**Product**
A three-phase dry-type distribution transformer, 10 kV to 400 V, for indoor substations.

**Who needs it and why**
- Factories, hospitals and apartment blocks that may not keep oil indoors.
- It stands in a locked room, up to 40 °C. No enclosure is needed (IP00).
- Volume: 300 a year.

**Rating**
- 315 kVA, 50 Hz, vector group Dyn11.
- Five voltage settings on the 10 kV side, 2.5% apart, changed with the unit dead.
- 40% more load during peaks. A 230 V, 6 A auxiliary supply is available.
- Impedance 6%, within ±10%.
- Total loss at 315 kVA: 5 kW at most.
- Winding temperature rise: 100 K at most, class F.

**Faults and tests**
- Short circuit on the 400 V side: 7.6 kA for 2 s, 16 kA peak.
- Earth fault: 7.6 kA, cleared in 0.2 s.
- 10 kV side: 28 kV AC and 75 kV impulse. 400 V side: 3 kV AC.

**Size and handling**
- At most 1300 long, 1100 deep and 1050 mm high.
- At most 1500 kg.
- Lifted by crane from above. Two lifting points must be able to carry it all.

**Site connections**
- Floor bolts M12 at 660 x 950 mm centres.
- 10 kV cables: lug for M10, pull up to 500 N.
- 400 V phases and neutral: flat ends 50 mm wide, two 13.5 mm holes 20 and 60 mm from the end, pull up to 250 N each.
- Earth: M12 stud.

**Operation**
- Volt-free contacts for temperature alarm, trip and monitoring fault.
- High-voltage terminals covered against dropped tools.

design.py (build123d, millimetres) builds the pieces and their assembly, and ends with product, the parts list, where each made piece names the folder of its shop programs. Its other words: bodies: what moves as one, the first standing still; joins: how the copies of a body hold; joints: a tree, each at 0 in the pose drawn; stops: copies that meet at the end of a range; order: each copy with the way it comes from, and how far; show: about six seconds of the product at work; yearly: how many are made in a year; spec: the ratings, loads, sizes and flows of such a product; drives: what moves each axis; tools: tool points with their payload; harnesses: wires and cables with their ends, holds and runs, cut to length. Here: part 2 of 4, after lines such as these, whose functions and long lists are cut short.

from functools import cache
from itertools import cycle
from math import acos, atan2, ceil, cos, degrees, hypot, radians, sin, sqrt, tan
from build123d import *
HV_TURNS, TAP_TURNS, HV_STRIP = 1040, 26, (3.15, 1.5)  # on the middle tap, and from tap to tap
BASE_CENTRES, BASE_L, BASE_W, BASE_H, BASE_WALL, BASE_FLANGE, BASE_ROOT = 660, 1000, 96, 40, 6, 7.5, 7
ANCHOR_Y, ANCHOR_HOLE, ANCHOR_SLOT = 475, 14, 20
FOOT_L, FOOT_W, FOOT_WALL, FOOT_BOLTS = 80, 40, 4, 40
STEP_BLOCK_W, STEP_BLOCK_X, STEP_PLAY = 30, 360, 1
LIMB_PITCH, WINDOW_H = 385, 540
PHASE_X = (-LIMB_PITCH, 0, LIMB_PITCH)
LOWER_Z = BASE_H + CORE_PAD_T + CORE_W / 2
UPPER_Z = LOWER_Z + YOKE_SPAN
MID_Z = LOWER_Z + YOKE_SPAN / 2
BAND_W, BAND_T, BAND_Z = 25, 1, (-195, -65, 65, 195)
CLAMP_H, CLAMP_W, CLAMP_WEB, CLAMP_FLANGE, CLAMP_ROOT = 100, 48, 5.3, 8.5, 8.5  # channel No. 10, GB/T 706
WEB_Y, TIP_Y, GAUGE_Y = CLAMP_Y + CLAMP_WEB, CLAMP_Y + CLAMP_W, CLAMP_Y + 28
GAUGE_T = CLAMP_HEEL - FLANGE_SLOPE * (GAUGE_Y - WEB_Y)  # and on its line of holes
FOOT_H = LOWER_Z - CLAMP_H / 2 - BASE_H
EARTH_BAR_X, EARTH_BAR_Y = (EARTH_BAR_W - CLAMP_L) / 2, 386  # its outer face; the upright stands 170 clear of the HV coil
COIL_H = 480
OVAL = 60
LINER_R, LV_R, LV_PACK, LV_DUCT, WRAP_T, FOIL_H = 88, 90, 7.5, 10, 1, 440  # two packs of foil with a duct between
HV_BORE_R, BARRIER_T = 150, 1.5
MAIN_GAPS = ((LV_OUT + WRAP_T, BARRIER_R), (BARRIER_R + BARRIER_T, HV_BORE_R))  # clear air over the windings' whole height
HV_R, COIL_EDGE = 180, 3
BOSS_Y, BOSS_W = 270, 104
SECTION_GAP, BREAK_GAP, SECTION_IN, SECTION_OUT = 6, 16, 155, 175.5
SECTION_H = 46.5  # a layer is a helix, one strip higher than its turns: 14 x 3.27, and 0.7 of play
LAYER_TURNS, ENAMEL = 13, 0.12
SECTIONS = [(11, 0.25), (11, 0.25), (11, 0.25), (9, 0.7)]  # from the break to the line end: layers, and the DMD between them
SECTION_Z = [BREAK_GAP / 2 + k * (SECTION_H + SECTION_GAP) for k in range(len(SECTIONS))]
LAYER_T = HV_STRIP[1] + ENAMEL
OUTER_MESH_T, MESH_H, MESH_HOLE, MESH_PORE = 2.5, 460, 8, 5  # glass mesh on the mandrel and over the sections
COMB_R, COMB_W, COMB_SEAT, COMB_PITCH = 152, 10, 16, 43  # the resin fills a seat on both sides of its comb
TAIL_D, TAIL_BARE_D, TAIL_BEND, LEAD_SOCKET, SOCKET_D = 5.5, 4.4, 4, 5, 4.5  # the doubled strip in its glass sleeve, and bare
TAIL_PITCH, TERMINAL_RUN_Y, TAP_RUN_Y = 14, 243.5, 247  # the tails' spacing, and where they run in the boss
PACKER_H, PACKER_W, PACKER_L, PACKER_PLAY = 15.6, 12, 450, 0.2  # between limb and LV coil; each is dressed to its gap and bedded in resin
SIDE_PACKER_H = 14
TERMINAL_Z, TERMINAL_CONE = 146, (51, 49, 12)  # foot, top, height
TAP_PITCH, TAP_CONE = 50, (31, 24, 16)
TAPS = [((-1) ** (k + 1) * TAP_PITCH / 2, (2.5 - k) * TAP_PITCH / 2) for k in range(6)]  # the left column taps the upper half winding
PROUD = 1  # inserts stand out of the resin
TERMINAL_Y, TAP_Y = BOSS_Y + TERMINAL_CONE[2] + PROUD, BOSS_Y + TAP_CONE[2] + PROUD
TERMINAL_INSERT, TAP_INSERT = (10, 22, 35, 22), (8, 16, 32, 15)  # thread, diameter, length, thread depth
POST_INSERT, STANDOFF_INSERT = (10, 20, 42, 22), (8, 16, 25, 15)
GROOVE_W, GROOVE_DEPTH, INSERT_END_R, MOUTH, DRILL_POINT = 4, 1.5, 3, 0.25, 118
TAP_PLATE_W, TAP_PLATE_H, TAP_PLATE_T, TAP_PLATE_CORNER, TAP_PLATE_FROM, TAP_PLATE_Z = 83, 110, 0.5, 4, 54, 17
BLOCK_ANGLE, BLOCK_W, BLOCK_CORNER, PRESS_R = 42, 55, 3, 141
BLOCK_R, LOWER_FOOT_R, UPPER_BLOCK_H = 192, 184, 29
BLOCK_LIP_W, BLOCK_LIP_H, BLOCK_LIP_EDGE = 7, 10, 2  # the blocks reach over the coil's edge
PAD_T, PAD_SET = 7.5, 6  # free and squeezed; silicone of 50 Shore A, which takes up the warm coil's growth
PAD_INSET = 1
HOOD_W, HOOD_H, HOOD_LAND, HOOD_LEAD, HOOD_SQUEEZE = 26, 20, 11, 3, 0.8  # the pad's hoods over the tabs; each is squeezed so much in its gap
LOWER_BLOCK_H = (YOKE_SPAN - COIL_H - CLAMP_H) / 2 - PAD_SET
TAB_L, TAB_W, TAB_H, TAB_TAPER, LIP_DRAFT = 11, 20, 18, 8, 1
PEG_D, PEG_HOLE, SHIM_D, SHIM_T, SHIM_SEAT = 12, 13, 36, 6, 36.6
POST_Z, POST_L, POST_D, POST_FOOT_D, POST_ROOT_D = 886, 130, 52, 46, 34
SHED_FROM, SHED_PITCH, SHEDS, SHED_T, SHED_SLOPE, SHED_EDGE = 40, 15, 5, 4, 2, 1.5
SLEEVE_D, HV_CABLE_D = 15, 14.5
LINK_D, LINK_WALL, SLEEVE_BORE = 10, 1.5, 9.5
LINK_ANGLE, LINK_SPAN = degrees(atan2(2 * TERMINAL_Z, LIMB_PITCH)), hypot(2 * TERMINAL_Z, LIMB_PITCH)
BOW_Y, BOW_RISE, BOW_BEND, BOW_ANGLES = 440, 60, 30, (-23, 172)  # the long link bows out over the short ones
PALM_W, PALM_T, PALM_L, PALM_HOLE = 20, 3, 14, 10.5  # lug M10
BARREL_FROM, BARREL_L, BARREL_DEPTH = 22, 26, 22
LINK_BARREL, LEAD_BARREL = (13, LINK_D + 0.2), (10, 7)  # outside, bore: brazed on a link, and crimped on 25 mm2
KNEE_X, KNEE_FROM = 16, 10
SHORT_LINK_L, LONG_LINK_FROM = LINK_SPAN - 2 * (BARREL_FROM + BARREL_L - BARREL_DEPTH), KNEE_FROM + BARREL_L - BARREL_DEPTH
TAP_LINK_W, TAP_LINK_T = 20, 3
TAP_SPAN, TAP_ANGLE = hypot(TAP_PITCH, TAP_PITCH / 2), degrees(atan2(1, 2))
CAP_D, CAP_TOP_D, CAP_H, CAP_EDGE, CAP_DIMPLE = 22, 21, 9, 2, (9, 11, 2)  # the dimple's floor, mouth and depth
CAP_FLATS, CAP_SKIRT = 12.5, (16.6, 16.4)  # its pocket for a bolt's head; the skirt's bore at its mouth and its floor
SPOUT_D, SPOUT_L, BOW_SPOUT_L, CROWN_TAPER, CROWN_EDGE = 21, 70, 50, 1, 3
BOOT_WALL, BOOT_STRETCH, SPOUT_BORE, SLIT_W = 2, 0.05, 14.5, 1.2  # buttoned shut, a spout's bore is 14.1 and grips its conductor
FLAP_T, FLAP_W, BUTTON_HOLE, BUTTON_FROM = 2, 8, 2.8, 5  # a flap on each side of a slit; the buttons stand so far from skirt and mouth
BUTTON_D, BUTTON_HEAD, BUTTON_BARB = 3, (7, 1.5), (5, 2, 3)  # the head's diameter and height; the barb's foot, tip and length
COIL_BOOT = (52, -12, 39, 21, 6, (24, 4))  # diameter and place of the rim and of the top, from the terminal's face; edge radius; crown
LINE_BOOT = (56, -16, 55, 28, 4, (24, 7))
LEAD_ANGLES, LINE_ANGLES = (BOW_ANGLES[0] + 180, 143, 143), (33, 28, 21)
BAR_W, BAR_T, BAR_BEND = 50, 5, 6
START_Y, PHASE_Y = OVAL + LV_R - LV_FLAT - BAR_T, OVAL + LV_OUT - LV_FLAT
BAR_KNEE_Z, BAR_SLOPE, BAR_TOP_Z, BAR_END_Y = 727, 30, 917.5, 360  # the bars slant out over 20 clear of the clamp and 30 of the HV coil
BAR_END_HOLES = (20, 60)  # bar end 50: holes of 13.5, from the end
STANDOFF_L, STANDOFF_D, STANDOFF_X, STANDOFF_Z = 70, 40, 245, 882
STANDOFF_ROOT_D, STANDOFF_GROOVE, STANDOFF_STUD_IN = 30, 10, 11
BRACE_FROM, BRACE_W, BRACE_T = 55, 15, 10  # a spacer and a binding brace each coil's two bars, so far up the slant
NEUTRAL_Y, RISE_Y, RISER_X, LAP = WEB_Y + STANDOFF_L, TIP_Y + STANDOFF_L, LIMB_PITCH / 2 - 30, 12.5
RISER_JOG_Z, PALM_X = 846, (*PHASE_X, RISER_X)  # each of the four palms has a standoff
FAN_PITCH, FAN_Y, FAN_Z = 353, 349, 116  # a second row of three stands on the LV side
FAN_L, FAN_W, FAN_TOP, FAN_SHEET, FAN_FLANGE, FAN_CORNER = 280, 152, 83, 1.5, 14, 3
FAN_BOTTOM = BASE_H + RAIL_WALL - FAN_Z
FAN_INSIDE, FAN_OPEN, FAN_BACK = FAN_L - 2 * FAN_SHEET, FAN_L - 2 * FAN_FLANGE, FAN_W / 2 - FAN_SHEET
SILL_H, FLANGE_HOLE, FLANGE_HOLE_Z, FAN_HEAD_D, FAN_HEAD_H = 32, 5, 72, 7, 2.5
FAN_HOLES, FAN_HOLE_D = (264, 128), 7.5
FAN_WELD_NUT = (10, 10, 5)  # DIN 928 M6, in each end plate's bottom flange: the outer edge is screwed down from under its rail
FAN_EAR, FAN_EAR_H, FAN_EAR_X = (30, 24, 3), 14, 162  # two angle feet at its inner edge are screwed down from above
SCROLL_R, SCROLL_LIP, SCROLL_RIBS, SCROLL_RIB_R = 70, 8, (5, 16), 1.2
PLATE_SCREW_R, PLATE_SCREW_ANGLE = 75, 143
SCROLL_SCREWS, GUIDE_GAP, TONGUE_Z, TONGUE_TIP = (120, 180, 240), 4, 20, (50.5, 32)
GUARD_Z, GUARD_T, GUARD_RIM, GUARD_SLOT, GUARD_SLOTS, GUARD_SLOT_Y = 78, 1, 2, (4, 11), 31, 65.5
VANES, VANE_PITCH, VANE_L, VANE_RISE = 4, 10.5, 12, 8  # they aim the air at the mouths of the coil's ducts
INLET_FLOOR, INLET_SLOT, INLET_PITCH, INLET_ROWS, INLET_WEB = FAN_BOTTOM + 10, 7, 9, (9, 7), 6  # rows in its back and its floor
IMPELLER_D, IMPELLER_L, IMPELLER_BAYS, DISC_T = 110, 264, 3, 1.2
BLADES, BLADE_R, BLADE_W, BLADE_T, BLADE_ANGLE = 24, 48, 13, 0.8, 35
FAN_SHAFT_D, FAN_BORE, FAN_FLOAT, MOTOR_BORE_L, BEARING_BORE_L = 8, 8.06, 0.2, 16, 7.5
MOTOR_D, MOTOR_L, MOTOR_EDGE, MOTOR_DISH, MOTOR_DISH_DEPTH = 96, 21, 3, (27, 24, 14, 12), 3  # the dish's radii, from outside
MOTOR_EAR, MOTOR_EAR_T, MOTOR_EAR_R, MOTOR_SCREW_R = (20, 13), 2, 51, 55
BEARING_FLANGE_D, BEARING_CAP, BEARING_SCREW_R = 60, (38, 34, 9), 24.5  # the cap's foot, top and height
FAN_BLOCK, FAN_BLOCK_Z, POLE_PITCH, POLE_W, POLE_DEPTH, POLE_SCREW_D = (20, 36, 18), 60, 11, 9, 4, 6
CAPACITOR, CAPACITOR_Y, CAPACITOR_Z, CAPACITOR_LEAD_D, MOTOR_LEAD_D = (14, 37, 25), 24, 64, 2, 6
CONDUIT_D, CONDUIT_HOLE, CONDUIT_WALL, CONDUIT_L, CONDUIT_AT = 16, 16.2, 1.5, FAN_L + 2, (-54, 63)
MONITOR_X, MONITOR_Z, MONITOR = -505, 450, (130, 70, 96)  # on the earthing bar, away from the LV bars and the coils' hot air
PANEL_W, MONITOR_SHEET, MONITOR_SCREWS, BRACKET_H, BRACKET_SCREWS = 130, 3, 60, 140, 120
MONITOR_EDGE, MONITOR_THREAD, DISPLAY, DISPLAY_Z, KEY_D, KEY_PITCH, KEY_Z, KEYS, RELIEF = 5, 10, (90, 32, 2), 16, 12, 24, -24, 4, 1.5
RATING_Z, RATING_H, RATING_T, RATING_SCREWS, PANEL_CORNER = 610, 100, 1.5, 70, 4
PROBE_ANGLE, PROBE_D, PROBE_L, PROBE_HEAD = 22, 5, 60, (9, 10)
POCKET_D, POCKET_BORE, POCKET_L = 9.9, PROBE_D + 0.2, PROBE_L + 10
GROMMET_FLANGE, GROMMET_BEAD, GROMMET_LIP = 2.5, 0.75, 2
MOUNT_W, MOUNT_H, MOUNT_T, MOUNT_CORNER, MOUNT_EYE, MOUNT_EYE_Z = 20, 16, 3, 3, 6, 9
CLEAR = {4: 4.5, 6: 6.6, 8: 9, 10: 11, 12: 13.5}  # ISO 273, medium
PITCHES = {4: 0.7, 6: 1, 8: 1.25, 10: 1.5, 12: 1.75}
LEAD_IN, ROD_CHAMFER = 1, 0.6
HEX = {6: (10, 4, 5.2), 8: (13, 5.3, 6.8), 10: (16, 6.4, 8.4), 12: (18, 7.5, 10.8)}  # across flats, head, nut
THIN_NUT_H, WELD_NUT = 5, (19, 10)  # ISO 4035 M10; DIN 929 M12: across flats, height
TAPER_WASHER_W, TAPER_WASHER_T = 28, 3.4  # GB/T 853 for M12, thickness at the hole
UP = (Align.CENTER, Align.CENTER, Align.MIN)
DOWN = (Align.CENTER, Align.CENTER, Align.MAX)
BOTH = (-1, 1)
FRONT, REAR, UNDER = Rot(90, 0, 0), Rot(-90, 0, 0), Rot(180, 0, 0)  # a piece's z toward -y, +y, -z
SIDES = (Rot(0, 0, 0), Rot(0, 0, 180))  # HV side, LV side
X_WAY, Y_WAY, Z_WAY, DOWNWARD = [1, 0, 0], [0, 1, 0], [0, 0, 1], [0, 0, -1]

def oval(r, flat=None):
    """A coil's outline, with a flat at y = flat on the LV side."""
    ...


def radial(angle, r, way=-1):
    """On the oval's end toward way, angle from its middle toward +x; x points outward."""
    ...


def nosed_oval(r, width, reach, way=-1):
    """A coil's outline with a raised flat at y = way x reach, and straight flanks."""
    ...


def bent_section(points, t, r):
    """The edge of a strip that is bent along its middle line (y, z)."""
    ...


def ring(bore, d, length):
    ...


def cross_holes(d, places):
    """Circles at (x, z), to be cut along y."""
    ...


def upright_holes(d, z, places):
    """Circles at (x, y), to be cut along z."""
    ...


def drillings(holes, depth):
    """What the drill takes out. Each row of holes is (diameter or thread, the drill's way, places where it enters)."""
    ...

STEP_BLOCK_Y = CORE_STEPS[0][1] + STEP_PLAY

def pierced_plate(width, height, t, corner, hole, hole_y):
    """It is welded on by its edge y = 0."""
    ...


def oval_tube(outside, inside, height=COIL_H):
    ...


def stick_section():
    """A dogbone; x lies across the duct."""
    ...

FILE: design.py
def make_duct_stick():
    with BuildPart() as part:
        extrude(stick_section(), COIL_H / 2, both=True)
    return part.part


def make_packer():
    with BuildPart() as part:
        Box(PACKER_H, PACKER_W, PACKER_L, align=UP)
    return part.part


def make_side_packer():
    """It backs the LV coil's flat side, which a fault current drives toward the limb."""
    with BuildPart() as part:
        Box(SIDE_PACKER_H, PACKER_W, PACKER_L, align=UP)
    return part.part


def make_probe_pocket():
    return ring(POCKET_BORE, POCKET_D, POCKET_L)


# ================================================================ LV bars; places are from the coil's middle
def bar_line(*corners):
    """A bar's middle line (y, z), from corners whose z counts from the floor."""
    return [(y, z - MID_Z) for y, z in corners]


def slant(y, z, end_y):
    """A bar's corners from the foil's foot: up to its knee (y, z), and slanting out to end_y."""
    return (y, MID_Z - FOIL_H / 2), (y, z), (end_y, z + (end_y - y) * tan(radians(BAR_SLOPE)))


def lap_holes(y):
    return CLEAR[10], Y_WAY, [(s * LAP, y, UPPER_Z - MID_Z + s * LAP) for s in BOTH]


HALF_BAR = BAR_T / 2
PHASE_KNEE_Z = BAR_KNEE_Z + (PHASE_Y - START_Y) * tan(radians(BAR_SLOPE)) - (BRACE_T + BAR_T) / cos(radians(BAR_SLOPE))
START_LINE = bar_line(*slant(START_Y + HALF_BAR, BAR_KNEE_Z, NEUTRAL_Y - HALF_BAR), (NEUTRAL_Y - HALF_BAR, UPPER_Z + BAR_W / 2))
PHASE_LINE = bar_line(*slant(PHASE_Y + HALF_BAR, PHASE_KNEE_Z, RISE_Y + HALF_BAR), (RISE_Y + HALF_BAR, BAR_TOP_Z), (BAR_END_Y, BAR_TOP_Z))
RISER_LINE = bar_line(
    (NEUTRAL_Y + 3 * HALF_BAR, UPPER_Z - BAR_W / 2), (NEUTRAL_Y + 3 * HALF_BAR, RISER_JOG_Z),
    (RISE_Y + HALF_BAR, RISER_JOG_Z), (RISE_Y + HALF_BAR, BAR_TOP_Z), (BAR_END_Y, BAR_TOP_Z),
)
PALM_HOLES = (CLEAR[12], DOWNWARD, [(0, BAR_END_Y - y, BAR_TOP_Z - MID_Z + HALF_BAR) for y in BAR_END_HOLES])
START_HOLES = [lap_holes(NEUTRAL_Y - BAR_T)]
PHASE_HOLES = [(CLEAR[10], Y_WAY, [(0, RISE_Y, STANDOFF_Z - MID_Z)]), PALM_HOLES]
RISER_HOLES = [lap_holes(NEUTRAL_Y + BAR_T), *PHASE_HOLES]
NEUTRAL_L = 2 * LIMB_PITCH + BAR_W
NEUTRAL_HOLES = [(CLEAR[10], DOWNWARD, [(x + s * LAP, s * LAP, BAR_T) for x in (*PHASE_X, RISER_X) for s in BOTH] + [(s * STANDOFF_X, 0, BAR_T) for s in BOTH])]


def bar(line, holes):
    with BuildPart() as part:
        extrude(bent_section(line, BAR_T, BAR_BEND), BAR_W / 2, both=True)
        add(drillings(holes, BAR_T), mode=Mode.SUBTRACT)
    return part.part


def make_start_bar():
    return bar(START_LINE, START_HOLES)


def make_phase_bar():
    return bar(PHASE_LINE, PHASE_HOLES)


def make_neutral_riser():
    return bar(RISER_LINE, RISER_HOLES)


def make_neutral_bar():
    with BuildPart() as part:
        Box(NEUTRAL_L, BAR_W, BAR_T, align=UP)
        add(drillings(NEUTRAL_HOLES, BAR_T), mode=Mode.SUBTRACT)
    return part.part


def make_bar_spacer():
    with BuildPart() as part:
        Box(BAR_W, BRACE_T, BRACE_W)
    return part.part


def make_bar_binding():
    """Glass tape round both bars and their spacer: a fault current drives the bars apart."""
    with BuildPart() as part:
        with BuildSketch():
            bars = Rectangle(BAR_W, BRACE_T + 2 * BAR_T)
            offset(amount=BAND_T)
            add(bars, mode=Mode.SUBTRACT)
        extrude(amount=BRACE_W / 2, both=True)
    return part.part


# ================================================================ inserts and insulators
def tap_drill(thread):
    return round(thread - PITCHES[thread] + 0.01, 1)


def drilled_depth(size):
    """To the tip of an insert's tap drill: three pitches of plain hole lie under the thread."""
    thread, _, _, depth = size
    return depth + 3 * PITCHES[thread] + tap_drill(thread) / 2 / tan(radians(DRILL_POINT / 2))


@cache
def insert_body(size):
    """Its face is z = 0. A groove and a knurl anchor it in the resin, and its buried end is rounded against the field."""
    _, d, length, _ = size
    with BuildPart() as part:
        Cylinder(d / 2, length, align=DOWN)
        fillet(part.edges().sort_by(Axis.Z)[0], INSERT_END_R)
        with BuildSketch(Plane.XZ):
            with Locations((d / 2, -length / 2)):
                Rectangle(2 * GROOVE_DEPTH, GROOVE_W)
        revolve(axis=Axis.Z, mode=Mode.SUBTRACT)
    return part.part


def insert(size, socket=False):
    thread, _, length, depth = size
    core, tip = tap_drill(thread) / 2, -drilled_depth(size)
    with BuildPart() as part:
        add(insert_body(size))
        with BuildSketch(Plane.XZ):
            Polygon((0, 0), (0, tip), (core, tip + core / tan(radians(DRILL_POINT / 2))), (core, 0), align=None)
        revolve(axis=Axis.Z, mode=Mode.SUBTRACT)
        CounterSinkHole(thread / 2, thread / 2 + MOUTH, depth, counter_sink_angle=90)
        if socket:
            with Locations((0, 0, -length)):
                Cylinder(SOCKET_D / 2, LEAD_SOCKET, align=UP, mode=Mode.SUBTRACT)  # the winding's tail is brazed in
    return part.part


def make_terminal_insert():
    return insert(TERMINAL_INSERT, socket=True)


def make_tap_insert():
    return insert(TAP_INSERT, socket=True)


def make_post_insert():
    return insert(POST_INSERT)


def make_standoff_insert():
    return insert(STANDOFF_INSERT)


def insulator(outline, size):
    """Turned about z from its outline (r, z), with room for an insert in each end."""
    length = outline[-1][1]
    with BuildPart() as part:
        with BuildSketch(Plane.XZ) as half:
            Polygon((0, 0), *outline, (0, length), align=None)
            fillet(half.vertices().filter_by(lambda v: v.X > 1), SHED_EDGE)
        revolve(axis=Axis.Z)
        with Locations(UNDER, Pos(0, 0, length)):
            add(insert_body(size), mode=Mode.SUBTRACT)
    return part.part


def groove(r, root, z, width):
    """The corners (r, z) of a groove between two sheds."""
    return [(r, z - width / 2), (root, z - width / 2 + SHED_SLOPE), (root, z + width / 2 - SHED_SLOPE), (r, z + width / 2)]


def make_post_insulator():
    r, base = POST_D / 2, POST_FOOT_D / 2
    (_, foot), *sheds = [p for k in range(SHEDS + 1) for p in groove(r, POST_ROOT_D / 2, SHED_FROM + (k - 0.5) * SHED_PITCH, SHED_PITCH - SHED_T)]
    return insulator([(base, 0), (base, foot), *sheds, (r, POST_L)], POST_INSERT)


def make_standoff():
    r = STANDOFF_D / 2
    grooves = [p for k in (-1, 0, 1) for p in groove(r, STANDOFF_ROOT_D / 2, STANDOFF_L / 2 + k * SHED_PITCH, STANDOFF_GROOVE)]
    return insulator([(r, 0), *grooves, (r, STANDOFF_L)], STANDOFF_INSERT)


# ================================================================ HV coil; places are from the coil's middle
TERMINAL_FACES = [Pos(0, -TERMINAL_Y, z) * FRONT for z in (TERMINAL_Z, -TERMINAL_Z)]
TAP_FACES = [Pos(x, -TAP_Y, z) * FRONT for x, z in TAPS]
HALVES = (Rot(0, 0, 0), Rot(0, 180, 0))  # upper, lower
COMBS = [radial(k * COMB_PITCH, COMB_R, way) for way in BOTH for k in range(-2, 3) if k or way > 0]  # none where the tails come out

# Each half is one strip, wound from the line end to the break, clockwise seen from that end: with the LV foil's sense and the delta links this gives Dyn11.
# Every section begins at the bore and has an odd number of layers, so it ends outside, on the face toward the next.
# The last section's layers 11, 9 and 7 end on its face at the break: the end, and two tap steps.
# There the strip is folded out as a loop, sleeved, and led through the gap to its insert; nothing is brazed in or on the pack.
# Both halves take these tails to their upper, middle and lower tap, so that the link has 1092 turns in circuit at the top, and 26 fewer at each place down.
FIRST_LAYER_R, LAST_LAYER_R = SECTION_IN + LAYER_T / 2, SECTION_OUT - LAYER_T / 2
TAP_STEP_R = TAP_TURNS // LAYER_TURNS * (LAYER_T + SECTIONS[0][1])
TAP_EXITS = [(TAPS[2][0] + (k - 1) * TAIL_PITCH, LAST_LAYER_R - k * TAP_STEP_R) for k in range(3)]  # x, radius
LINE_EXIT = (TAPS[2][0], FIRST_LAYER_R)


@cache
def hv_sections():
    """In each gap the strip crosses from the outside of one section to the bore of the next"""
    t, middle = HV_STRIP[1] / 2, SECTION_GAP / 2
    first, last = -OVAL - FIRST_LAYER_R, -OVAL - LAST_LAYER_R
    edges = [[(first + s * t, -SECTION_GAP), (first + s * t, s * t - middle), (last + s * t, s * t - middle), (last + s * t, 0)][::s] for s in (1, -1)]
    with BuildPart() as part:
        with BuildSketch(*[Plane.XY.offset(z) for z in SECTION_Z]):
            add(oval(SECTION_OUT))
            add(oval(SECTION_IN), mode=Mode.SUBTRACT)
        extrude(amount=SECTION_H, dir=Z_WAY)
        with BuildSketch(Plane.YZ):
            with Locations(*[(0, z) for z in SECTION_Z[1:]]):
                Polygon(*edges[0], *edges[1], align=None)
        extrude(amount=HV_STRIP[0] / 2, both=True)
    return part.part


def tail(x, r, face_z, way, run_y, back):
    """It leaves a section's face along way, at (x, radius r), and runs clear of the layers to an insert's back. The doubled strip is drawn round"""
    y, z = -OVAL - sqrt(r * r - x * x), face_z + way * BREAK_GAP / 2
    start = (x, y, z)
    with BuildPart() as part:
        with BuildLine():
            FilletPolyline(start, (x, -run_y, z), (back[0], -run_y, back[2]), back, radius=TAIL_BEND)
        with BuildSketch(Plane(start, z_dir=Y_WAY)):
            Circle(TAIL_D / 2)
        sweep()
        with Locations(Pos(x, y, (face_z + z) / 2) * Rot(0, 0, degrees(atan2(x, -y - OVAL)))):
            Box(*HV_STRIP, BREAK_GAP / 2)
        with Locations(Pos(back) * FRONT):
            Cylinder(TAIL_BARE_D / 2, LEAD_SOCKET, align=UP)
    return part.part


def hv_half(taps):
    """Half a winding with its break at z = 0; taps (x, z) take its end and its two steps"""
    with BuildPart() as part:
        add(hv_sections())
        add(tail(*LINE_EXIT, SECTION_Z[-1] + SECTION_H, 1, TERMINAL_RUN_Y, (0, TERMINAL_INSERT[2] - TERMINAL_Y, TERMINAL_Z)))
        for place, (x, z) in zip(TAP_EXITS, taps):
            add(tail(*place, SECTION_Z[0], -1, TAP_RUN_Y, (x, TAP_INSERT[2] - TAP_Y, z)))
    return part.part


@cache
def make_upper_hv_winding():
    return hv_half(TAPS[::2])


@cache
def make_lower_hv_winding():
    """It is fitted turned over."""
    return hv_half(TAPS[::2][::-1])


def make_spacer_comb():
    """Its back, x = 0, is let into the inner mesh, flush with the bed. Its teeth part the sections"""
    with BuildPart() as part:
        with BuildSketch():
            with Locations((-COMB_R, 0)):
                Circle(SECTION_OUT)
                Circle(COMB_R, mode=Mode.SUBTRACT)
            Rectangle(COMB_R, COMB_W, mode=Mode.INTERSECT)
        extrude(amount=MESH_H / 2, both=True)
        with Locations(*[(-COMB_R, 0, level) for z in SECTION_Z for level in (z, -z - SECTION_H)]):
            add(ring(2 * SECTION_IN, 2 * HV_R, SECTION_H), mode=Mode.SUBTRACT)
    return part.part


@cache
def make_inner_mesh():
    """The sections' bed, 5 thick all round: one closed layer on the mandrel, and a second between the combs' backs. The resin soaks it"""
    with BuildPart() as part:
        with BuildSketch():
            add(oval(SECTION_IN))
            with Locations(*COMBS):
                Rectangle(COMB_W, COMB_SEAT, mode=Mode.SUBTRACT)
            add(oval(COMB_R))
            add(oval(HV_BORE_R), mode=Mode.SUBTRACT)
        extrude(amount=MESH_H / 2, both=True)
    return part.part


@cache
def make_outer_mesh():
    """It runs unbroken round every section. The tails pass through small holes in the break and beyond the end sections"""
    tails = [(LINE_EXIT[0], SECTION_Z[-1] + SECTION_H + BREAK_GAP / 2), *[(x, 0) for x, _ in TAP_EXITS]]
    gaps = [0, *[s * (z - SECTION_GAP / 2) for z in SECTION_Z[1:] for s in BOTH]]
    with BuildPart() as part:
        add(oval_tube(oval(SECTION_OUT + OUTER_MESH_T), oval(SECTION_OUT), MESH_H))
        extrude(cross_holes(MESH_HOLE, [(s * x, s * z) for x, z in tails for s in BOTH]), BOSS_Y, mode=Mode.SUBTRACT)
        # The resin runs through the open weave into the gaps between the sections; one opening a bay is drawn
        with Locations(*[comb * Pos(SECTION_OUT - COMB_R, COMB_W, z) * Rot(0, 90, 0) for comb in COMBS for z in gaps]):
            Cylinder(MESH_PORE / 2, 3 * OUTER_MESH_T, mode=Mode.SUBTRACT)
    return part.part


def make_hv_casting():
    with BuildPart() as part:
        extrude(nosed_oval(HV_R, BOSS_W, BOSS_Y), COIL_H / 2, both=True)
        fillet(part.edges().filter_by(Axis.Z).group_by(Axis.Y)[0], 2 * COIL_EDGE)
        fillet(part.edges().filter_by(Plane.XY), COIL_EDGE)
        extrude(oval(HV_BORE_R), COIL_H / 2, both=True, mode=Mode.SUBTRACT)
        for faces, (foot, top, height), size in ((TERMINAL_FACES, TERMINAL_CONE, TERMINAL_INSERT), (TAP_FACES, TAP_CONE, TAP_INSERT)):
            with Locations(*faces):
                with Locations((0, 0, -PROUD)):
                    Cone(foot / 2, top / 2, height, align=DOWN)
                add(insert_body(size), mode=Mode.SUBTRACT)
        for half, winding in zip(HALVES, (make_upper_hv_winding(), make_lower_hv_winding())):
            with Locations(half):
                add(winding, mode=Mode.SUBTRACT)
        add([make_inner_mesh(), make_outer_mesh()], mode=Mode.SUBTRACT)
        add([place * make_spacer_comb() for place in COMBS], mode=Mode.SUBTRACT)
    return part.part


def make_tap_plate():
    """It carries the table of tap positions."""
    with BuildPart() as part:
        with BuildSketch():
            RectangleRounded(TAP_PLATE_W, TAP_PLATE_H, TAP_PLATE_CORNER)
        extrude(amount=TAP_PLATE_T)
    return part.part


# ================================================================ coil supports; x is radial from the pressure screw, z = 0 faces the coil
def tabs():
    """One stands in each half of the main gap"""
    with BuildPart() as part:
        with BuildSketch():
            with Locations(*[(sum(gap) / 2 - PRESS_R, 0) for gap in MAIN_GAPS]):
                RectangleRounded(TAB_L, TAB_W, BLOCK_CORNER)
        extrude(amount=TAB_H, taper=TAB_TAPER)
        extrude(part.faces().group_by(Axis.Z)[0], PAD_T - PAD_SET)
    return part.part


def block(foot, height):
    with BuildPart() as part:
        for z, reach in ((-height, foot), (0, BLOCK_R)):
            with BuildSketch(Plane.XY.offset(z)):
                with Locations(((LINER_R + reach) / 2 - PRESS_R, 0)):
                    RectangleRounded(reach - LINER_R, BLOCK_W, BLOCK_CORNER)
        loft(ruled=True)
        with BuildSketch():
            with Locations((BLOCK_R - BLOCK_LIP_W / 2 - PRESS_R, 0)):
                RectangleRounded(BLOCK_LIP_W, BLOCK_W, BLOCK_CORNER)
        extrude(amount=BLOCK_LIP_H, taper=LIP_DRAFT)
        fillet(part.edges().group_by(Axis.Z)[-1], BLOCK_LIP_EDGE)
        add(tabs())
    return part.part


def make_lower_block():
    with BuildPart() as part:
        add(block(LOWER_FOOT_R, LOWER_BLOCK_H))
        with Locations((0, 0, -LOWER_BLOCK_H)):
            Cylinder(PEG_D / 2, CLAMP_FLANGE, align=DOWN)
        chamfer(part.edges().sort_by(Axis.Z)[0], LEAD_IN)
    return part.part


def make_upper_block():
    with BuildPart() as part:
        add(block(BLOCK_R, UPPER_BLOCK_H))
        with Locations((0, 0, -UPPER_BLOCK_H)):
            Cylinder(SHIM_SEAT / 2, SHIM_T, align=UP, mode=Mode.SUBTRACT)
    return part.part


def make_rubber_pad():
    """Its two hoods are the main gap's packers: they centre LV coil, barrier and HV coil dry, and end short of the windings"""
    (wrap, inside), (outside, bore) = MAIN_GAPS
    with BuildPart() as part:
        with BuildSketch(Plane.XZ):
            with Locations((-PRESS_R, 0)):
                for a, b in ((wrap - HOOD_SQUEEZE, inside), (outside, bore + HOOD_SQUEEZE)):
                    Polygon((a, 0), (b, 0), (b, HOOD_LAND), (b - HOOD_LEAD, HOOD_H), (a + HOOD_LEAD, HOOD_H), (a, HOOD_LAND), align=None)
        revolve(axis=Axis((-PRESS_R, 0, 0), Z_WAY))
        Box(PRESS_R, HOOD_W, HOOD_H, align=UP, mode=Mode.INTERSECT)
        with BuildSketch(Plane.XY.offset(PAD_SET)):
            with Locations(((LINER_R + HV_R) / 2 - PRESS_R, 0)):
                RectangleRounded(HV_R - LINER_R - 2 * PAD_INSET, BLOCK_W - 2 * PAD_INSET, BLOCK_CORNER)
        extrude(amount=-PAD_T)
        add(tabs(), mode=Mode.SUBTRACT)
    return part.part


def make_pressure_shim():
    return ring(0, SHIM_D, SHIM_T)


# ================================================================ HV connections; a lug's palm lies on z = 0 and its barrel points along x
def barrel_plane(barrel):
    """Its normal is the barrel's axis."""
    return Plane((0, 0, barrel[0] / 2), x_dir=(0, 1, 0), z_dir=(1, 0, 0))


KNEE = Plane((KNEE_X, 0, PALM_T), x_dir=(0, 1, 0), z_dir=(cos(radians(BOW_RISE)), 0, sin(radians(BOW_RISE))))


def palm(length, slot=0):
    with BuildSketch() as outline:
        with Locations((-slot / 2, 0)):
            Circle(PALM_W / 2)
            Rectangle(length + slot / 2, PALM_W, align=(Align.MIN, Align.CENTER))
        if slot:
            SlotCenterToCenter(slot, PALM_HOLE, mode=Mode.SUBTRACT)
        else:
            Circle(PALM_HOLE / 2, mode=Mode.SUBTRACT)
    return outline.sketch


def make_lug(barrel, slot=0):
    axis = barrel_plane(barrel)
    with BuildPart() as part:
        with Locations(axis.offset(PALM_L - 1)):
            Cylinder(barrel[0] / 2, BARREL_FROM + BARREL_L - PALM_L + 1, align=UP)
        with BuildSketch(Plane.XZ):
            Polygon((0, 0), (PALM_L + 2, 0), (PALM_L - 1, 1), (PALM_L - 1, PALM_T), (BARREL_FROM, barrel[0] + 1), (0, barrel[0] + 1), align=None)
        extrude(amount=PALM_W, both=True, mode=Mode.SUBTRACT)
        extrude(palm(PALM_L, slot), PALM_T)
        with Locations(axis.offset(BARREL_FROM + BARREL_L)):
            Cylinder(barrel[1] / 2, BARREL_DEPTH, align=DOWN, mode=Mode.SUBTRACT)
    return part.part


def make_angled_lug():
    with BuildPart() as part:
        extrude(palm(KNEE_X + 1), PALM_T)
        with Locations(KNEE.offset(-2)):
            Box(LINK_BARREL[0] - 1, PALM_T, KNEE_FROM + 2, align=UP)
        with Locations(KNEE.offset(KNEE_FROM + BARREL_L)):
            Cylinder(LINK_BARREL[0] / 2, BARREL_L, align=DOWN)
            Cylinder(LINK_BARREL[1] / 2, BARREL_DEPTH, align=DOWN, mode=Mode.SUBTRACT)
    return part.part


def make_short_link():
    return ring(LINK_D - 2 * LINK_WALL, LINK_D, SHORT_LINK_L)


def make_short_sleeve():
    return ring(SLEEVE_BORE, SLEEVE_D, LINK_SPAN - 2 * (BARREL_FROM + BARREL_L))


BOW_LUGS = [Pos(x, 0, 0) * face * Rot(0, 0, a) for x, face, a in zip((-LIMB_PITCH, LIMB_PITCH), TERMINAL_FACES, BOW_ANGLES)]


def bow_points(start):
    """The long link's ends and corners, from the middle coil's centre; it begins start along each lug's barrel."""
    first, last = [Plane(lug * KNEE.location) for lug in BOW_LUGS]
    leg = (BOW_Y - TERMINAL_Y - PALM_T) / sin(radians(BOW_RISE))
    return [first.offset(start).origin, first.offset(leg).origin, last.offset(leg).origin, last.offset(start).origin]


def bow(bore, d, start):
    points = bow_points(start)
    with BuildPart() as part:
        with BuildLine():
            FilletPolyline(*points, radius=BOW_BEND)
        with BuildSketch(Plane(points[0], z_dir=points[1] - points[0])):
            Circle(d / 2)
            Circle(bore / 2, mode=Mode.SUBTRACT)
        sweep()
    return part.part


def make_long_link():
    return bow(LINK_D - 2 * LINK_WALL, LINK_D, LONG_LINK_FROM)


def make_long_sleeve():
    return bow(SLEEVE_BORE, SLEEVE_D, KNEE_FROM + BARREL_L)


def make_tap_link():
    with BuildPart() as part:
        with BuildSketch():
            with Locations((TAP_SPAN / 2, 0)):
                SlotCenterToCenter(TAP_SPAN, TAP_LINK_W)
        extrude(amount=TAP_LINK_T)
        with Locations((0, 0), (TAP_SPAN, 0)):
            Hole(CLEAR[8] / 2)
    return part.part


def cap_room():
    with BuildPart() as part:
        Cone(CAP_SKIRT[0] / 2, CAP_SKIRT[1] / 2, PROUD, align=DOWN)
        with BuildSketch():
            RegularPolygon(CAP_FLATS / 2, 6, major_radius=False)
        extrude(amount=HEX[8][1])
    return part.part


def make_tap_cap():
    """It is stretched over the head of the bolt in an idle insert, whose face is z = 0; its skirt covers the insert's live rim."""
    floor, mouth, depth = CAP_DIMPLE
    with BuildPart() as part:
        with Locations((0, 0, -PROUD)):
            Cone(CAP_D / 2, CAP_TOP_D / 2, CAP_H + PROUD, align=UP)
        fillet(part.edges().sort_by(Axis.Z)[-1], CAP_EDGE)
        add(cap_room(), mode=Mode.SUBTRACT)
        with Locations((0, 0, CAP_H)):
            Cone(floor / 2, mouth / 2, depth, align=DOWN, mode=Mode.SUBTRACT)
    return part.part


def cup(side, edge, crown, wall=0):
    """Turned about z from its side (r, z), rim first, with a round edge. The crown (diameter, height) stands over the bolt or stud."""
    rim, top = side[0][1], side[-1][1]
    with BuildPart() as part:
        with BuildSketch(Plane.XZ) as half:
            Polygon((0, rim), *side, (0, top), align=None)
            fillet(half.vertices().sort_by_distance(side[-1])[0], edge - wall)
        revolve(axis=Axis.Z)
        with Locations((0, 0, top)):
            Cone(crown[0] / 2 - wall, crown[0] / 2 - wall - CROWN_TAPER, crown[1], align=UP)
        fillet(part.edges().sort_by(Axis.Z)[-1], CROWN_EDGE - wall)
    return part.part


def boot_room(size, seat):
    """A boot's inside, a little under its seat (diameters at the rim and at the terminal)."""
    _, rim, top_d, top, edge, crown = size
    mouth, bore = [s * (1 - BOOT_STRETCH) / 2 for s in seat]
    return cup([(mouth, rim), (bore, -PROUD), (min(bore, top_d / 2 - BOOT_WALL), top - BOOT_WALL)], edge, crown, BOOT_WALL)


def seam(size, plane, start, end):
    """The upright plane through a spout, and in it the outline of the flaps and the places of their two buttons"""
    skirt, rim = size[0] / 2, size[1]
    upright = Plane((0, 0, 0), x_dir=(plane.z_dir.X, plane.z_dir.Y, 0), z_dir=-plane.x_dir)

    def behind(along, depth):
        return tuple(upright.to_local_coords(plane.offset(along).origin - plane.y_dir * depth))[:2]

    root = behind(start, 0)
    outline = [behind(end, SPOUT_D / 2 + FLAP_W), behind(end, 0), root, (root[0], rim), (skirt + 2 * BUTTON_FROM, rim)]
    return upright, outline, [(skirt + BUTTON_FROM, rim + FLAP_W / 2), behind(end - BUTTON_FROM, (SPOUT_D + FLAP_W) / 2)]


def along_seam(size, spout, thickness):
    upright, outline, _ = seam(size, *spout)
    with BuildPart() as part:
        with BuildSketch(upright):
            Polygon(*outline, align=None)
        extrude(amount=thickness / 2, both=True)
    return part.part


def button_places(size, spouts):
    """In the middle of the slits; z lies across them."""
    return [upright.location * Pos(place) for upright, _, places in (seam(size, *spout) for spout in spouts) for place in places]


def boot(size, seat, spouts):
    """A silicone cup with spouts (plane, from, to). Their backs are slit, so that it goes over a bolted joint. Two buttons draw each slit's flaps shut:
    the skirt is then a closed ring, stretched on its seat, and the spouts are closed round the conductors."""
    d, rim, top_d, top, edge, crown = size
    with BuildPart() as part:
        add(cup([(d / 2, rim), (d / 2, -PROUD), (top_d / 2, top)], edge, crown))
        for plane, start, end in spouts:
            with Locations(plane.offset(start)):
                Cylinder(SPOUT_D / 2, end - start, align=UP)
        add([along_seam(size, spout, SLIT_W + 2 * FLAP_T) for spout in spouts])
        add(boot_room(size, seat), mode=Mode.SUBTRACT)
        for plane, start, end in spouts:
            with Locations(plane.offset(start)):
                Cylinder(SPOUT_BORE / 2, end - start, align=UP, mode=Mode.SUBTRACT)
        add([along_seam(size, spout, SLIT_W) for spout in spouts], mode=Mode.SUBTRACT)
        with Locations(*button_places(size, spouts)):
            Cylinder(BUTTON_HOLE / 2, SLIT_W + 2 * FLAP_T, mode=Mode.SUBTRACT)
    return part.part


def make_boot_button():
    """Its barb is pushed through both flaps; its shank is as long as they are thick"""
    (head, height), (foot, tip, length) = BUTTON_HEAD, BUTTON_BARB
    with BuildPart() as part:
        Cylinder(BUTTON_D / 2, 2 * FLAP_T)
        with Locations((0, 0, FLAP_T)):
            Cylinder(head / 2, height, align=UP)
        with Locations((0, 0, -FLAP_T)):
            Cone(tip / 2, foot / 2, length, align=DOWN)
    return part.part


def spout(angle, barrel, lift=0):
    return Plane(Pos(0, 0, lift) * Rot(0, 0, angle) * barrel_plane(barrel).location), PALM_L, SPOUT_L


LINK_SPOUT, BOW_SPOUT = spout(0, LINK_BARREL), (KNEE, 0, BOW_SPOUT_L)
FORK_SPOUTS = [LINK_SPOUT, spout(LEAD_ANGLES[1] - LINK_ANGLE - 180, LEAD_BARREL, PALM_T)]
BOW_FORK_SPOUTS = [BOW_SPOUT, spout(LEAD_ANGLES[0] - BOW_ANGLES[0], LEAD_BARREL, PALM_T)]
LINE_SPOUTS = [spout(0, LEAD_BARREL, THIN_NUT_H), spout(180, LEAD_BARREL, THIN_NUT_H + PALM_T)]  # the supply cable's lug lies on the lead's
CONE_FOOT, CONE_TOP, CONE_H = TERMINAL_CONE
COIL_SEAT, LINE_SEAT = (CONE_TOP + (CONE_FOOT - CONE_TOP) * (-COIL_BOOT[1] - PROUD) / CONE_H, CONE_TOP), (POST_D, POST_D)


def make_end_boot():
    return boot(COIL_BOOT, COIL_SEAT, [LINK_SPOUT])


def make_fork_boot():
    return boot(COIL_BOOT, COIL_SEAT, FORK_SPOUTS)


def make_bow_end_boot():
    return boot(COIL_BOOT, COIL_SEAT, [BOW_SPOUT])


def make_bow_fork_boot():
    return boot(COIL_BOOT, COIL_SEAT, BOW_FORK_SPOUTS)


@cache
def make_line_boot():
    return boot(LINE_BOOT, LINE_SEAT, LINE_SPOUTS)

# ================================================================ cross-flow fan: x is the impeller's axis, the motor at -x, the coil toward +y
def fan_screw_heads(plane, r, angles):
    """Pan heads on a circle round the impeller's axis."""
    with BuildPart() as heads:
        with Locations(plane), Locations(*[Rot(0, 0, a) * Pos(r, 0) for a in angles]):
            Cylinder(FAN_HEAD_D / 2, FAN_HEAD_H, align=UP)
        fillet(heads.edges().group_by(Axis(plane.origin, plane.z_dir))[-1], FAN_HEAD_H / 2)
    return heads.part


BEARING_END, MOTOR_END = [Plane((s * FAN_L / 2, 0, 0), x_dir=Y_WAY, z_dir=(s, 0, 0)) for s in (1, -1)]
FAN_THREADS = [(s * FAN_HOLES[0] / 2, -FAN_HOLES[1] / 2) for s in BOTH]
FAN_THREAD_L = FAN_SHEET + FAN_WELD_NUT[2]


def make_fan_frame():
    """Two flanged end plates, joined by a sill and by the tongue plate that parts inlet from outlet."""
    height, middle, t = FAN_TOP - FAN_BOTTOM, (FAN_TOP + FAN_BOTTOM) / 2, GUARD_T / 2
    tongue = [TONGUE_TIP, (IMPELLER_D / 2 + t, TONGUE_Z + t), (FAN_BACK, TONGUE_Z + t)]
    with BuildPart() as part:
        for wall, mode in ((0, Mode.ADD), (FAN_SHEET, Mode.SUBTRACT)):
            with BuildSketch(Plane.YZ) as outline:
                with Locations((0, middle)):
                    Rectangle(FAN_W - 2 * wall, height - 2 * wall)
                chamfer(outline.vertices().group_by(Axis.Y)[-1], FAN_CORNER - wall / 2)
            extrude(amount=FAN_L / 2 - wall, both=True, mode=mode)
        Box(FAN_OPEN, 2 * FAN_W, 2 * height, mode=Mode.SUBTRACT)
        extrude(bent_section(tongue, GUARD_T, GUARD_T), FAN_INSIDE / 2, both=True)
        with Locations((0, -FAN_W / 2, FAN_BOTTOM)):
            Box(FAN_OPEN, 2 * FAN_SHEET, SILL_H, align=(Align.CENTER, Align.MIN, Align.MIN))
        with Locations((0, FAN_HOLES[1] / 2, FAN_BOTTOM)):
            for size in (FAN_EAR, (FAN_EAR[2], FAN_EAR[1], FAN_EAR_H)):
                with GridLocations(FAN_L + size[0], 0, 2, 1):
                    Box(*size, align=UP)
        extrude(upright_holes(FAN_HOLE_D, FAN_BOTTOM, [(s * FAN_EAR_X, FAN_HOLES[1] / 2) for s in BOTH]), FAN_EAR[2], mode=Mode.SUBTRACT)
        with Locations(*[(x, y, FAN_BOTTOM + FAN_SHEET) for x, y in FAN_THREADS]):
            Box(*FAN_WELD_NUT, align=UP)
        extrude(upright_holes(6, FAN_BOTTOM, FAN_THREADS), FAN_THREAD_L, mode=Mode.SUBTRACT)  # M6
        with BuildSketch(Plane.YZ):
            Circle(FAN_SHAFT_D)
            with Locations(CONDUIT_AT):
                Circle(CONDUIT_HOLE / 2)
        extrude(amount=FAN_L / 2, both=True, mode=Mode.SUBTRACT)
        extrude(cross_holes(FLANGE_HOLE, [(s * FAN_HOLES[0] / 2, FLANGE_HOLE_Z) for s in BOTH]), FAN_W, mode=Mode.SUBTRACT)
        add([fan_screw_heads(end, SCROLL_R - FAN_SHEET, SCROLL_SCREWS) for end in (BEARING_END, MOTOR_END)])
        add([fan_screw_heads(end.offset(FAN_SHEET - FAN_L), PLATE_SCREW_R, [s * PLATE_SCREW_ANGLE]) for end, s in ((BEARING_END, 1), (MOTOR_END, -1))])
    return part.part


def make_fan_scroll():
    """Its flat guide begins close under the impeller, and the passage widens from there to the outlet."""
    guide = IMPELLER_D / 2 + GUIDE_GAP
    with BuildPart() as part:
        with BuildSketch(Plane.YZ):
            Circle(SCROLL_R)
            Circle(SCROLL_R - FAN_SHEET, mode=Mode.SUBTRACT)
            with Locations((0, -guide)):
                Rectangle(SCROLL_R, FAN_SHEET, align=Align.MAX)
                Rectangle(FAN_SHEET, SCROLL_R, align=Align.MAX)
            Circle(SCROLL_R, mode=Mode.INTERSECT)
            Rectangle(FAN_W, 2 * FAN_W, align=(Align.MIN, Align.CENTER), mode=Mode.SUBTRACT)
            with Locations(*[Rot(0, 0, -a) * Pos(-SCROLL_R, 0) for a in SCROLL_RIBS]):
                Circle(SCROLL_RIB_R)
            with Locations((0, GUARD_Z)):
                Rectangle(FAN_SHEET, GUARD_Z - SCROLL_R + FAN_SHEET / 2, align=Align.MAX)
                Rectangle(SCROLL_LIP, FAN_SHEET, align=Align.MAX)
        extrude(amount=FAN_INSIDE / 2, both=True)
    return part.part


def make_fan_outlet_guard():
    """It closes the scroll's top, with a row of slots along the far edge. The air leaves through the vanes in its back, under the coil"""
    t, middle = GUARD_T / 2, (TONGUE_Z + GUARD_T + GUARD_Z) / 2
    line = [(0, GUARD_Z + t), (FAN_BACK - t, GUARD_Z + t), (FAN_BACK - t, TONGUE_Z + GUARD_T)]
    with BuildPart() as part:
        extrude(bent_section(line, GUARD_T, GUARD_T), FAN_INSIDE / 2, both=True)
        with BuildSketch(Plane.XY.offset(GUARD_Z)):
            with Locations((0, GUARD_SLOT_Y)), GridLocations(2 * GUARD_SLOT[0], 0, GUARD_SLOTS, 1):
                Rectangle(*GUARD_SLOT)
        extrude(amount=GUARD_T, mode=Mode.SUBTRACT)
        with Locations((0, FAN_BACK, middle)):
            Box(FAN_OPEN - 2 * GUARD_RIM, VANE_L, (VANES + 1) * VANE_PITCH, mode=Mode.SUBTRACT)
        with BuildSketch(Plane.YZ):
            with Locations((FAN_BACK, middle)), GridLocations(0, VANE_PITCH, 1, VANES):
                Polygon((0, -t), (0, t), (-VANE_L, t - VANE_RISE), (-VANE_L, -t - VANE_RISE), align=None)
        extrude(amount=FAN_OPEN / 2, both=True)
    return part.part


def make_fan_inlet_guard():
    """It closes the back and the underside"""
    t, slot = GUARD_T / 2, (FAN_INSIDE - 3 * INLET_WEB) / 2
    line = [(t, -SCROLL_R), (t, INLET_FLOOR + t), (FAN_BACK - t, INLET_FLOOR + t), (FAN_BACK - t, TONGUE_Z)]
    walls = ((Plane.XZ, (INLET_FLOOR + TONGUE_Z) / 2, -FAN_BACK), (Plane.XY, FAN_BACK / 2, INLET_FLOOR))
    with BuildPart() as part:
        extrude(bent_section(line, GUARD_T, GUARD_T), FAN_INSIDE / 2, both=True)
        for (plane, middle, reach), rows in zip(walls, INLET_ROWS):
            with BuildSketch(plane):
                with Locations((0, middle)), GridLocations(slot + INLET_WEB, INLET_PITCH, 2, rows):
                    Rectangle(slot, INLET_SLOT)
            extrude(amount=reach, mode=Mode.SUBTRACT)
    return part.part


def make_fan_motor():
    x, r, bore = -FAN_L / 2, MOTOR_D / 2, FAN_BORE / 2
    end, floor = x - MOTOR_L, x - MOTOR_BORE_L
    dish = zip((end, end + MOTOR_DISH_DEPTH, end + MOTOR_DISH_DEPTH, end), MOTOR_DISH)
    corners = range(45, 360, 90)
    with BuildPart() as part:
        with BuildSketch() as half:
            Polygon((x, bore), (x, r), (end, r), *dish, (end, 0), (floor, 0), (floor, bore), align=None)
            fillet(half.vertices().sort_by_distance((end, r))[0], MOTOR_EDGE)
        revolve(axis=Axis.X)
        with BuildSketch(MOTOR_END):
            with PolarLocations(MOTOR_EAR_R, len(corners), corners[0]):
                SlotOverall(*MOTOR_EAR)
        extrude(amount=MOTOR_EAR_T)
        add(fan_screw_heads(MOTOR_END.offset(MOTOR_EAR_T), MOTOR_SCREW_R, corners))
        with Locations((x - FAN_BLOCK[0] / 2, 0, FAN_BLOCK_Z - FAN_BLOCK[2] / 2)):
            Cylinder(MOTOR_LEAD_D / 2, r / 2, align=DOWN)  # the sleeved leads go up into the terminal block
    return part.part


def make_fan_bearing():
    """The rubber-sleeved bearing in its cap."""
    foot, top, height = BEARING_CAP
    with BuildPart() as part:
        with Locations(BEARING_END):
            Cylinder(BEARING_FLANGE_D / 2, FAN_SHEET, align=UP)
            Cone(foot / 2, top / 2, height, align=UP)
            Cylinder(FAN_BORE / 2, BEARING_BORE_L, align=UP, mode=Mode.SUBTRACT)
        add(fan_screw_heads(BEARING_END.offset(FAN_SHEET), BEARING_SCREW_R, range(90, 360, 120)))
    return part.part


def make_fan_terminal_block():
    length, _, height = FAN_BLOCK
    with BuildPart() as part:
        with Locations((-(FAN_L + length) / 2, 0, FAN_BLOCK_Z)):
            Box(*FAN_BLOCK)
            with Locations((0, 0, height / 2 - POLE_DEPTH)), GridLocations(0, POLE_PITCH, 1, 3):
                Box(length, POLE_W, POLE_DEPTH, align=UP, mode=Mode.SUBTRACT)
                with GridLocations(length / 2, 0, 2, 1):
                    Cylinder(POLE_SCREW_D / 2, FAN_HEAD_H, align=UP)
    return part.part


def make_fan_capacitor():
    """The motor's run capacitor, with its two leads to the terminal block"""
    t, _, height = CAPACITOR
    x = -(FAN_L + t) / 2
    with BuildPart() as part:
        with Locations((x, CAPACITOR_Y, CAPACITOR_Z)):
            Box(*CAPACITOR, align=(Align.CENTER, Align.MIN, Align.CENTER))
        with BuildSketch(Plane.XZ.offset(-CAPACITOR_Y)):
            with Locations((x, FAN_BLOCK_Z)), GridLocations(0, height / 3, 1, 2):
                Circle(CAPACITOR_LEAD_D / 2)
        extrude(amount=CAPACITOR_Y - FAN_BLOCK[1] / 2)
    return part.part


def make_fan_impeller():
    stub = (FAN_L - IMPELLER_L) / 2 - FAN_FLOAT
    with BuildPart() as part:
        with BuildSketch(Plane.YZ):
            with PolarLocations(BLADE_R, BLADES):
                Rectangle(BLADE_W, BLADE_T, rotation=-BLADE_ANGLE)  # forward-leaning blades, drawn flat
        extrude(amount=IMPELLER_L / 2, both=True)
        with Locations(*[Plane.YZ.offset(IMPELLER_L * (k / IMPELLER_BAYS - 0.5)) for k in range(IMPELLER_BAYS + 1)]):
            Cylinder(IMPELLER_D / 2, DISC_T)
        with Locations(Plane.YZ.offset(IMPELLER_L / 2)):
            Cylinder(FAN_SHAFT_D / 2, stub + BEARING_BORE_L, align=UP)
        with Locations(Plane.YZ.offset(-IMPELLER_L / 2)):
            Cylinder(FAN_SHAFT_D / 2, stub + MOTOR_BORE_L, align=DOWN)
    return part.part


def make_fan_conduit():
    return ring(CONDUIT_D - 2 * CONDUIT_WALL, CONDUIT_D, CONDUIT_L)


# ================================================================ monitor, probes and plates
def panel(height, t, screws, holes=()):
    """A plate that two screws hold on the earthing bar; z points away from the bar. holes are for M4."""
    with BuildPart() as part:
        with BuildSketch():
            RectangleRounded(PANEL_W, height, PANEL_CORNER)
            with Locations((EARTH_BAR_X - MONITOR_X, 0)), GridLocations(0, screws, 1, 2):
                Circle(CLEAR[6] / 2, mode=Mode.SUBTRACT)
            for place in holes:
                with Locations(place):
                    Circle(CLEAR[4] / 2, mode=Mode.SUBTRACT)
        extrude(amount=t)
    return part.part


def make_monitor_bracket():
    """It also screens the monitor from the coil."""
    return panel(BRACKET_H, MONITOR_SHEET, BRACKET_SCREWS, [(0, s * MONITOR_SCREWS / 2) for s in BOTH])


def make_rating_plate():
    return panel(RATING_H, RATING_T, RATING_SCREWS)


MONITOR_PORTS = {
    "earth": (-55, -15), "front fans": (-39, -15), "rear fans": (-25, -15),
    "supply": (-2, 18), "signals": (12, 18), "probe A": (29, -15), "probe B": (42, -15), "probe C": (55, -15),
}
PORT_D, PORT_L = 11, 4


def make_monitor():
    """Display and keys face +y; the cables leave below."""
    _, depth, height = MONITOR
    front = Plane.XZ.offset(-depth / 2)
    with BuildPart() as part:
        Box(*MONITOR)
        fillet(part.edges().filter_by(Axis.Y), MONITOR_EDGE)
        with BuildSketch(front):
            with Locations((0, DISPLAY_Z)):
                RectangleRounded(*DISPLAY)
        extrude(amount=RELIEF, mode=Mode.SUBTRACT)
        with BuildSketch(front):
            with Locations((0, KEY_Z)), GridLocations(KEY_PITCH, 0, KEYS, 1):
                Circle(KEY_D / 2)
        extrude(amount=-RELIEF)
        extrude(upright_holes(PORT_D, -height / 2, MONITOR_PORTS.values()), -PORT_L)
        with Locations(Plane.XZ.offset(depth / 2)), GridLocations(0, MONITOR_SCREWS, 1, 2):
            Cylinder(4 / 2, MONITOR_THREAD, align=DOWN, mode=Mode.SUBTRACT)  # M4
    return part.part


def make_probe():
    with BuildPart() as part:
        Cylinder(PROBE_D / 2, PROBE_L, align=DOWN)
        chamfer(part.edges().sort_by(Axis.Z)[0], LEAD_IN)
        Cylinder(PROBE_HEAD[0] / 2, PROBE_HEAD[1], align=UP)
    return part.part


def make_grommet(hole, bore, wall):
    """Its bead is pushed through the wall, whose far face is z = 0."""
    with BuildPart() as part:
        Cylinder(hole / 2, wall, align=UP)
        Cone(hole / 2 - GROMMET_BEAD, hole / 2 + GROMMET_BEAD, GROMMET_LIP, align=DOWN)
        with Locations((0, 0, wall)):
            Cylinder(hole / 2 + GROMMET_FLANGE, GROMMET_LIP, align=UP)
        if bore:
            Hole(bore / 2)
    return part.part


def make_tie_mount():
    """A steel eye, welded under the LV clamp's top flange. The probes' cables are tied along its lower edge."""
    return pierced_plate(MOUNT_W, MOUNT_H, MOUNT_T, MOUNT_CORNER, MOUNT_EYE, MOUNT_EYE_Z)


# ================================================================ places of the copies
def lifted(places, z):
    return [p * Pos(0, 0, z) for p in places]


def on_coils(places):
    return [Pos(x, 0, MID_Z) * p for x in PHASE_X for p in places]


def on_clamps(places):
    """Lower HV, lower LV, upper HV, upper LV."""
    return [Pos(0, 0, z) * side * p for z in (LOWER_Z, UPPER_Z) for side in SIDES for p in places]


def on_sides(places):
    return [side * p for side in SIDES for p in places]


def on_block_lines(r, z):
    return [Pos(0, 0, z) * radial(s * BLOCK_ANGLE, r, way) for way in BOTH for s in BOTH]


BASE_X = [s * BASE_CENTRES / 2 for s in BOTH]
COILS = on_coils([Pos()])
TOPS, BOTTOMS = on_coils(TERMINAL_FACES[:1]), on_coils(TERMINAL_FACES[1:])
FANS = on_sides([Pos(k * FAN_PITCH, -FAN_Y, FAN_Z) for k in (-1, 0, 1)])
BLOCK_Z = COIL_H / 2 + PAD_SET
MONITOR_Y = EARTH_BAR_Y + MONITOR_SHEET + MONITOR[1] / 2
at = {}

at["Base channel"] = [Pos(x, 0, 0) for x in BASE_X]
at["Sole plate"] = [Pos(x, 0, 0) * side * Pos(0, -ANCHOR_Y, 0) for x in BASE_X for side in SIDES]
at["Foot"] = [Pos(x, 0, BASE_H) * side * Pos(0, -GAUGE_Y, 0) for x in BASE_X for side in SIDES]
at["Core pad"] = lifted(at["Base channel"], BASE_H)
at["Step block"] = [Pos(s * STEP_BLOCK_X, 0, BASE_H) * side * Pos(0, STEP_BLOCK_Y, 0) for s in BOTH for side in SIDES]
foot_holes = [foot * Pos(s * FOOT_BOLTS / 2, 0, 0) for foot in at["Foot"] for s in BOTH]
at["Foot spring washer"] = at["Taper washer"] = lifted(foot_holes, FOOT_H + GAUGE_T + TAPER_WASHER_T)
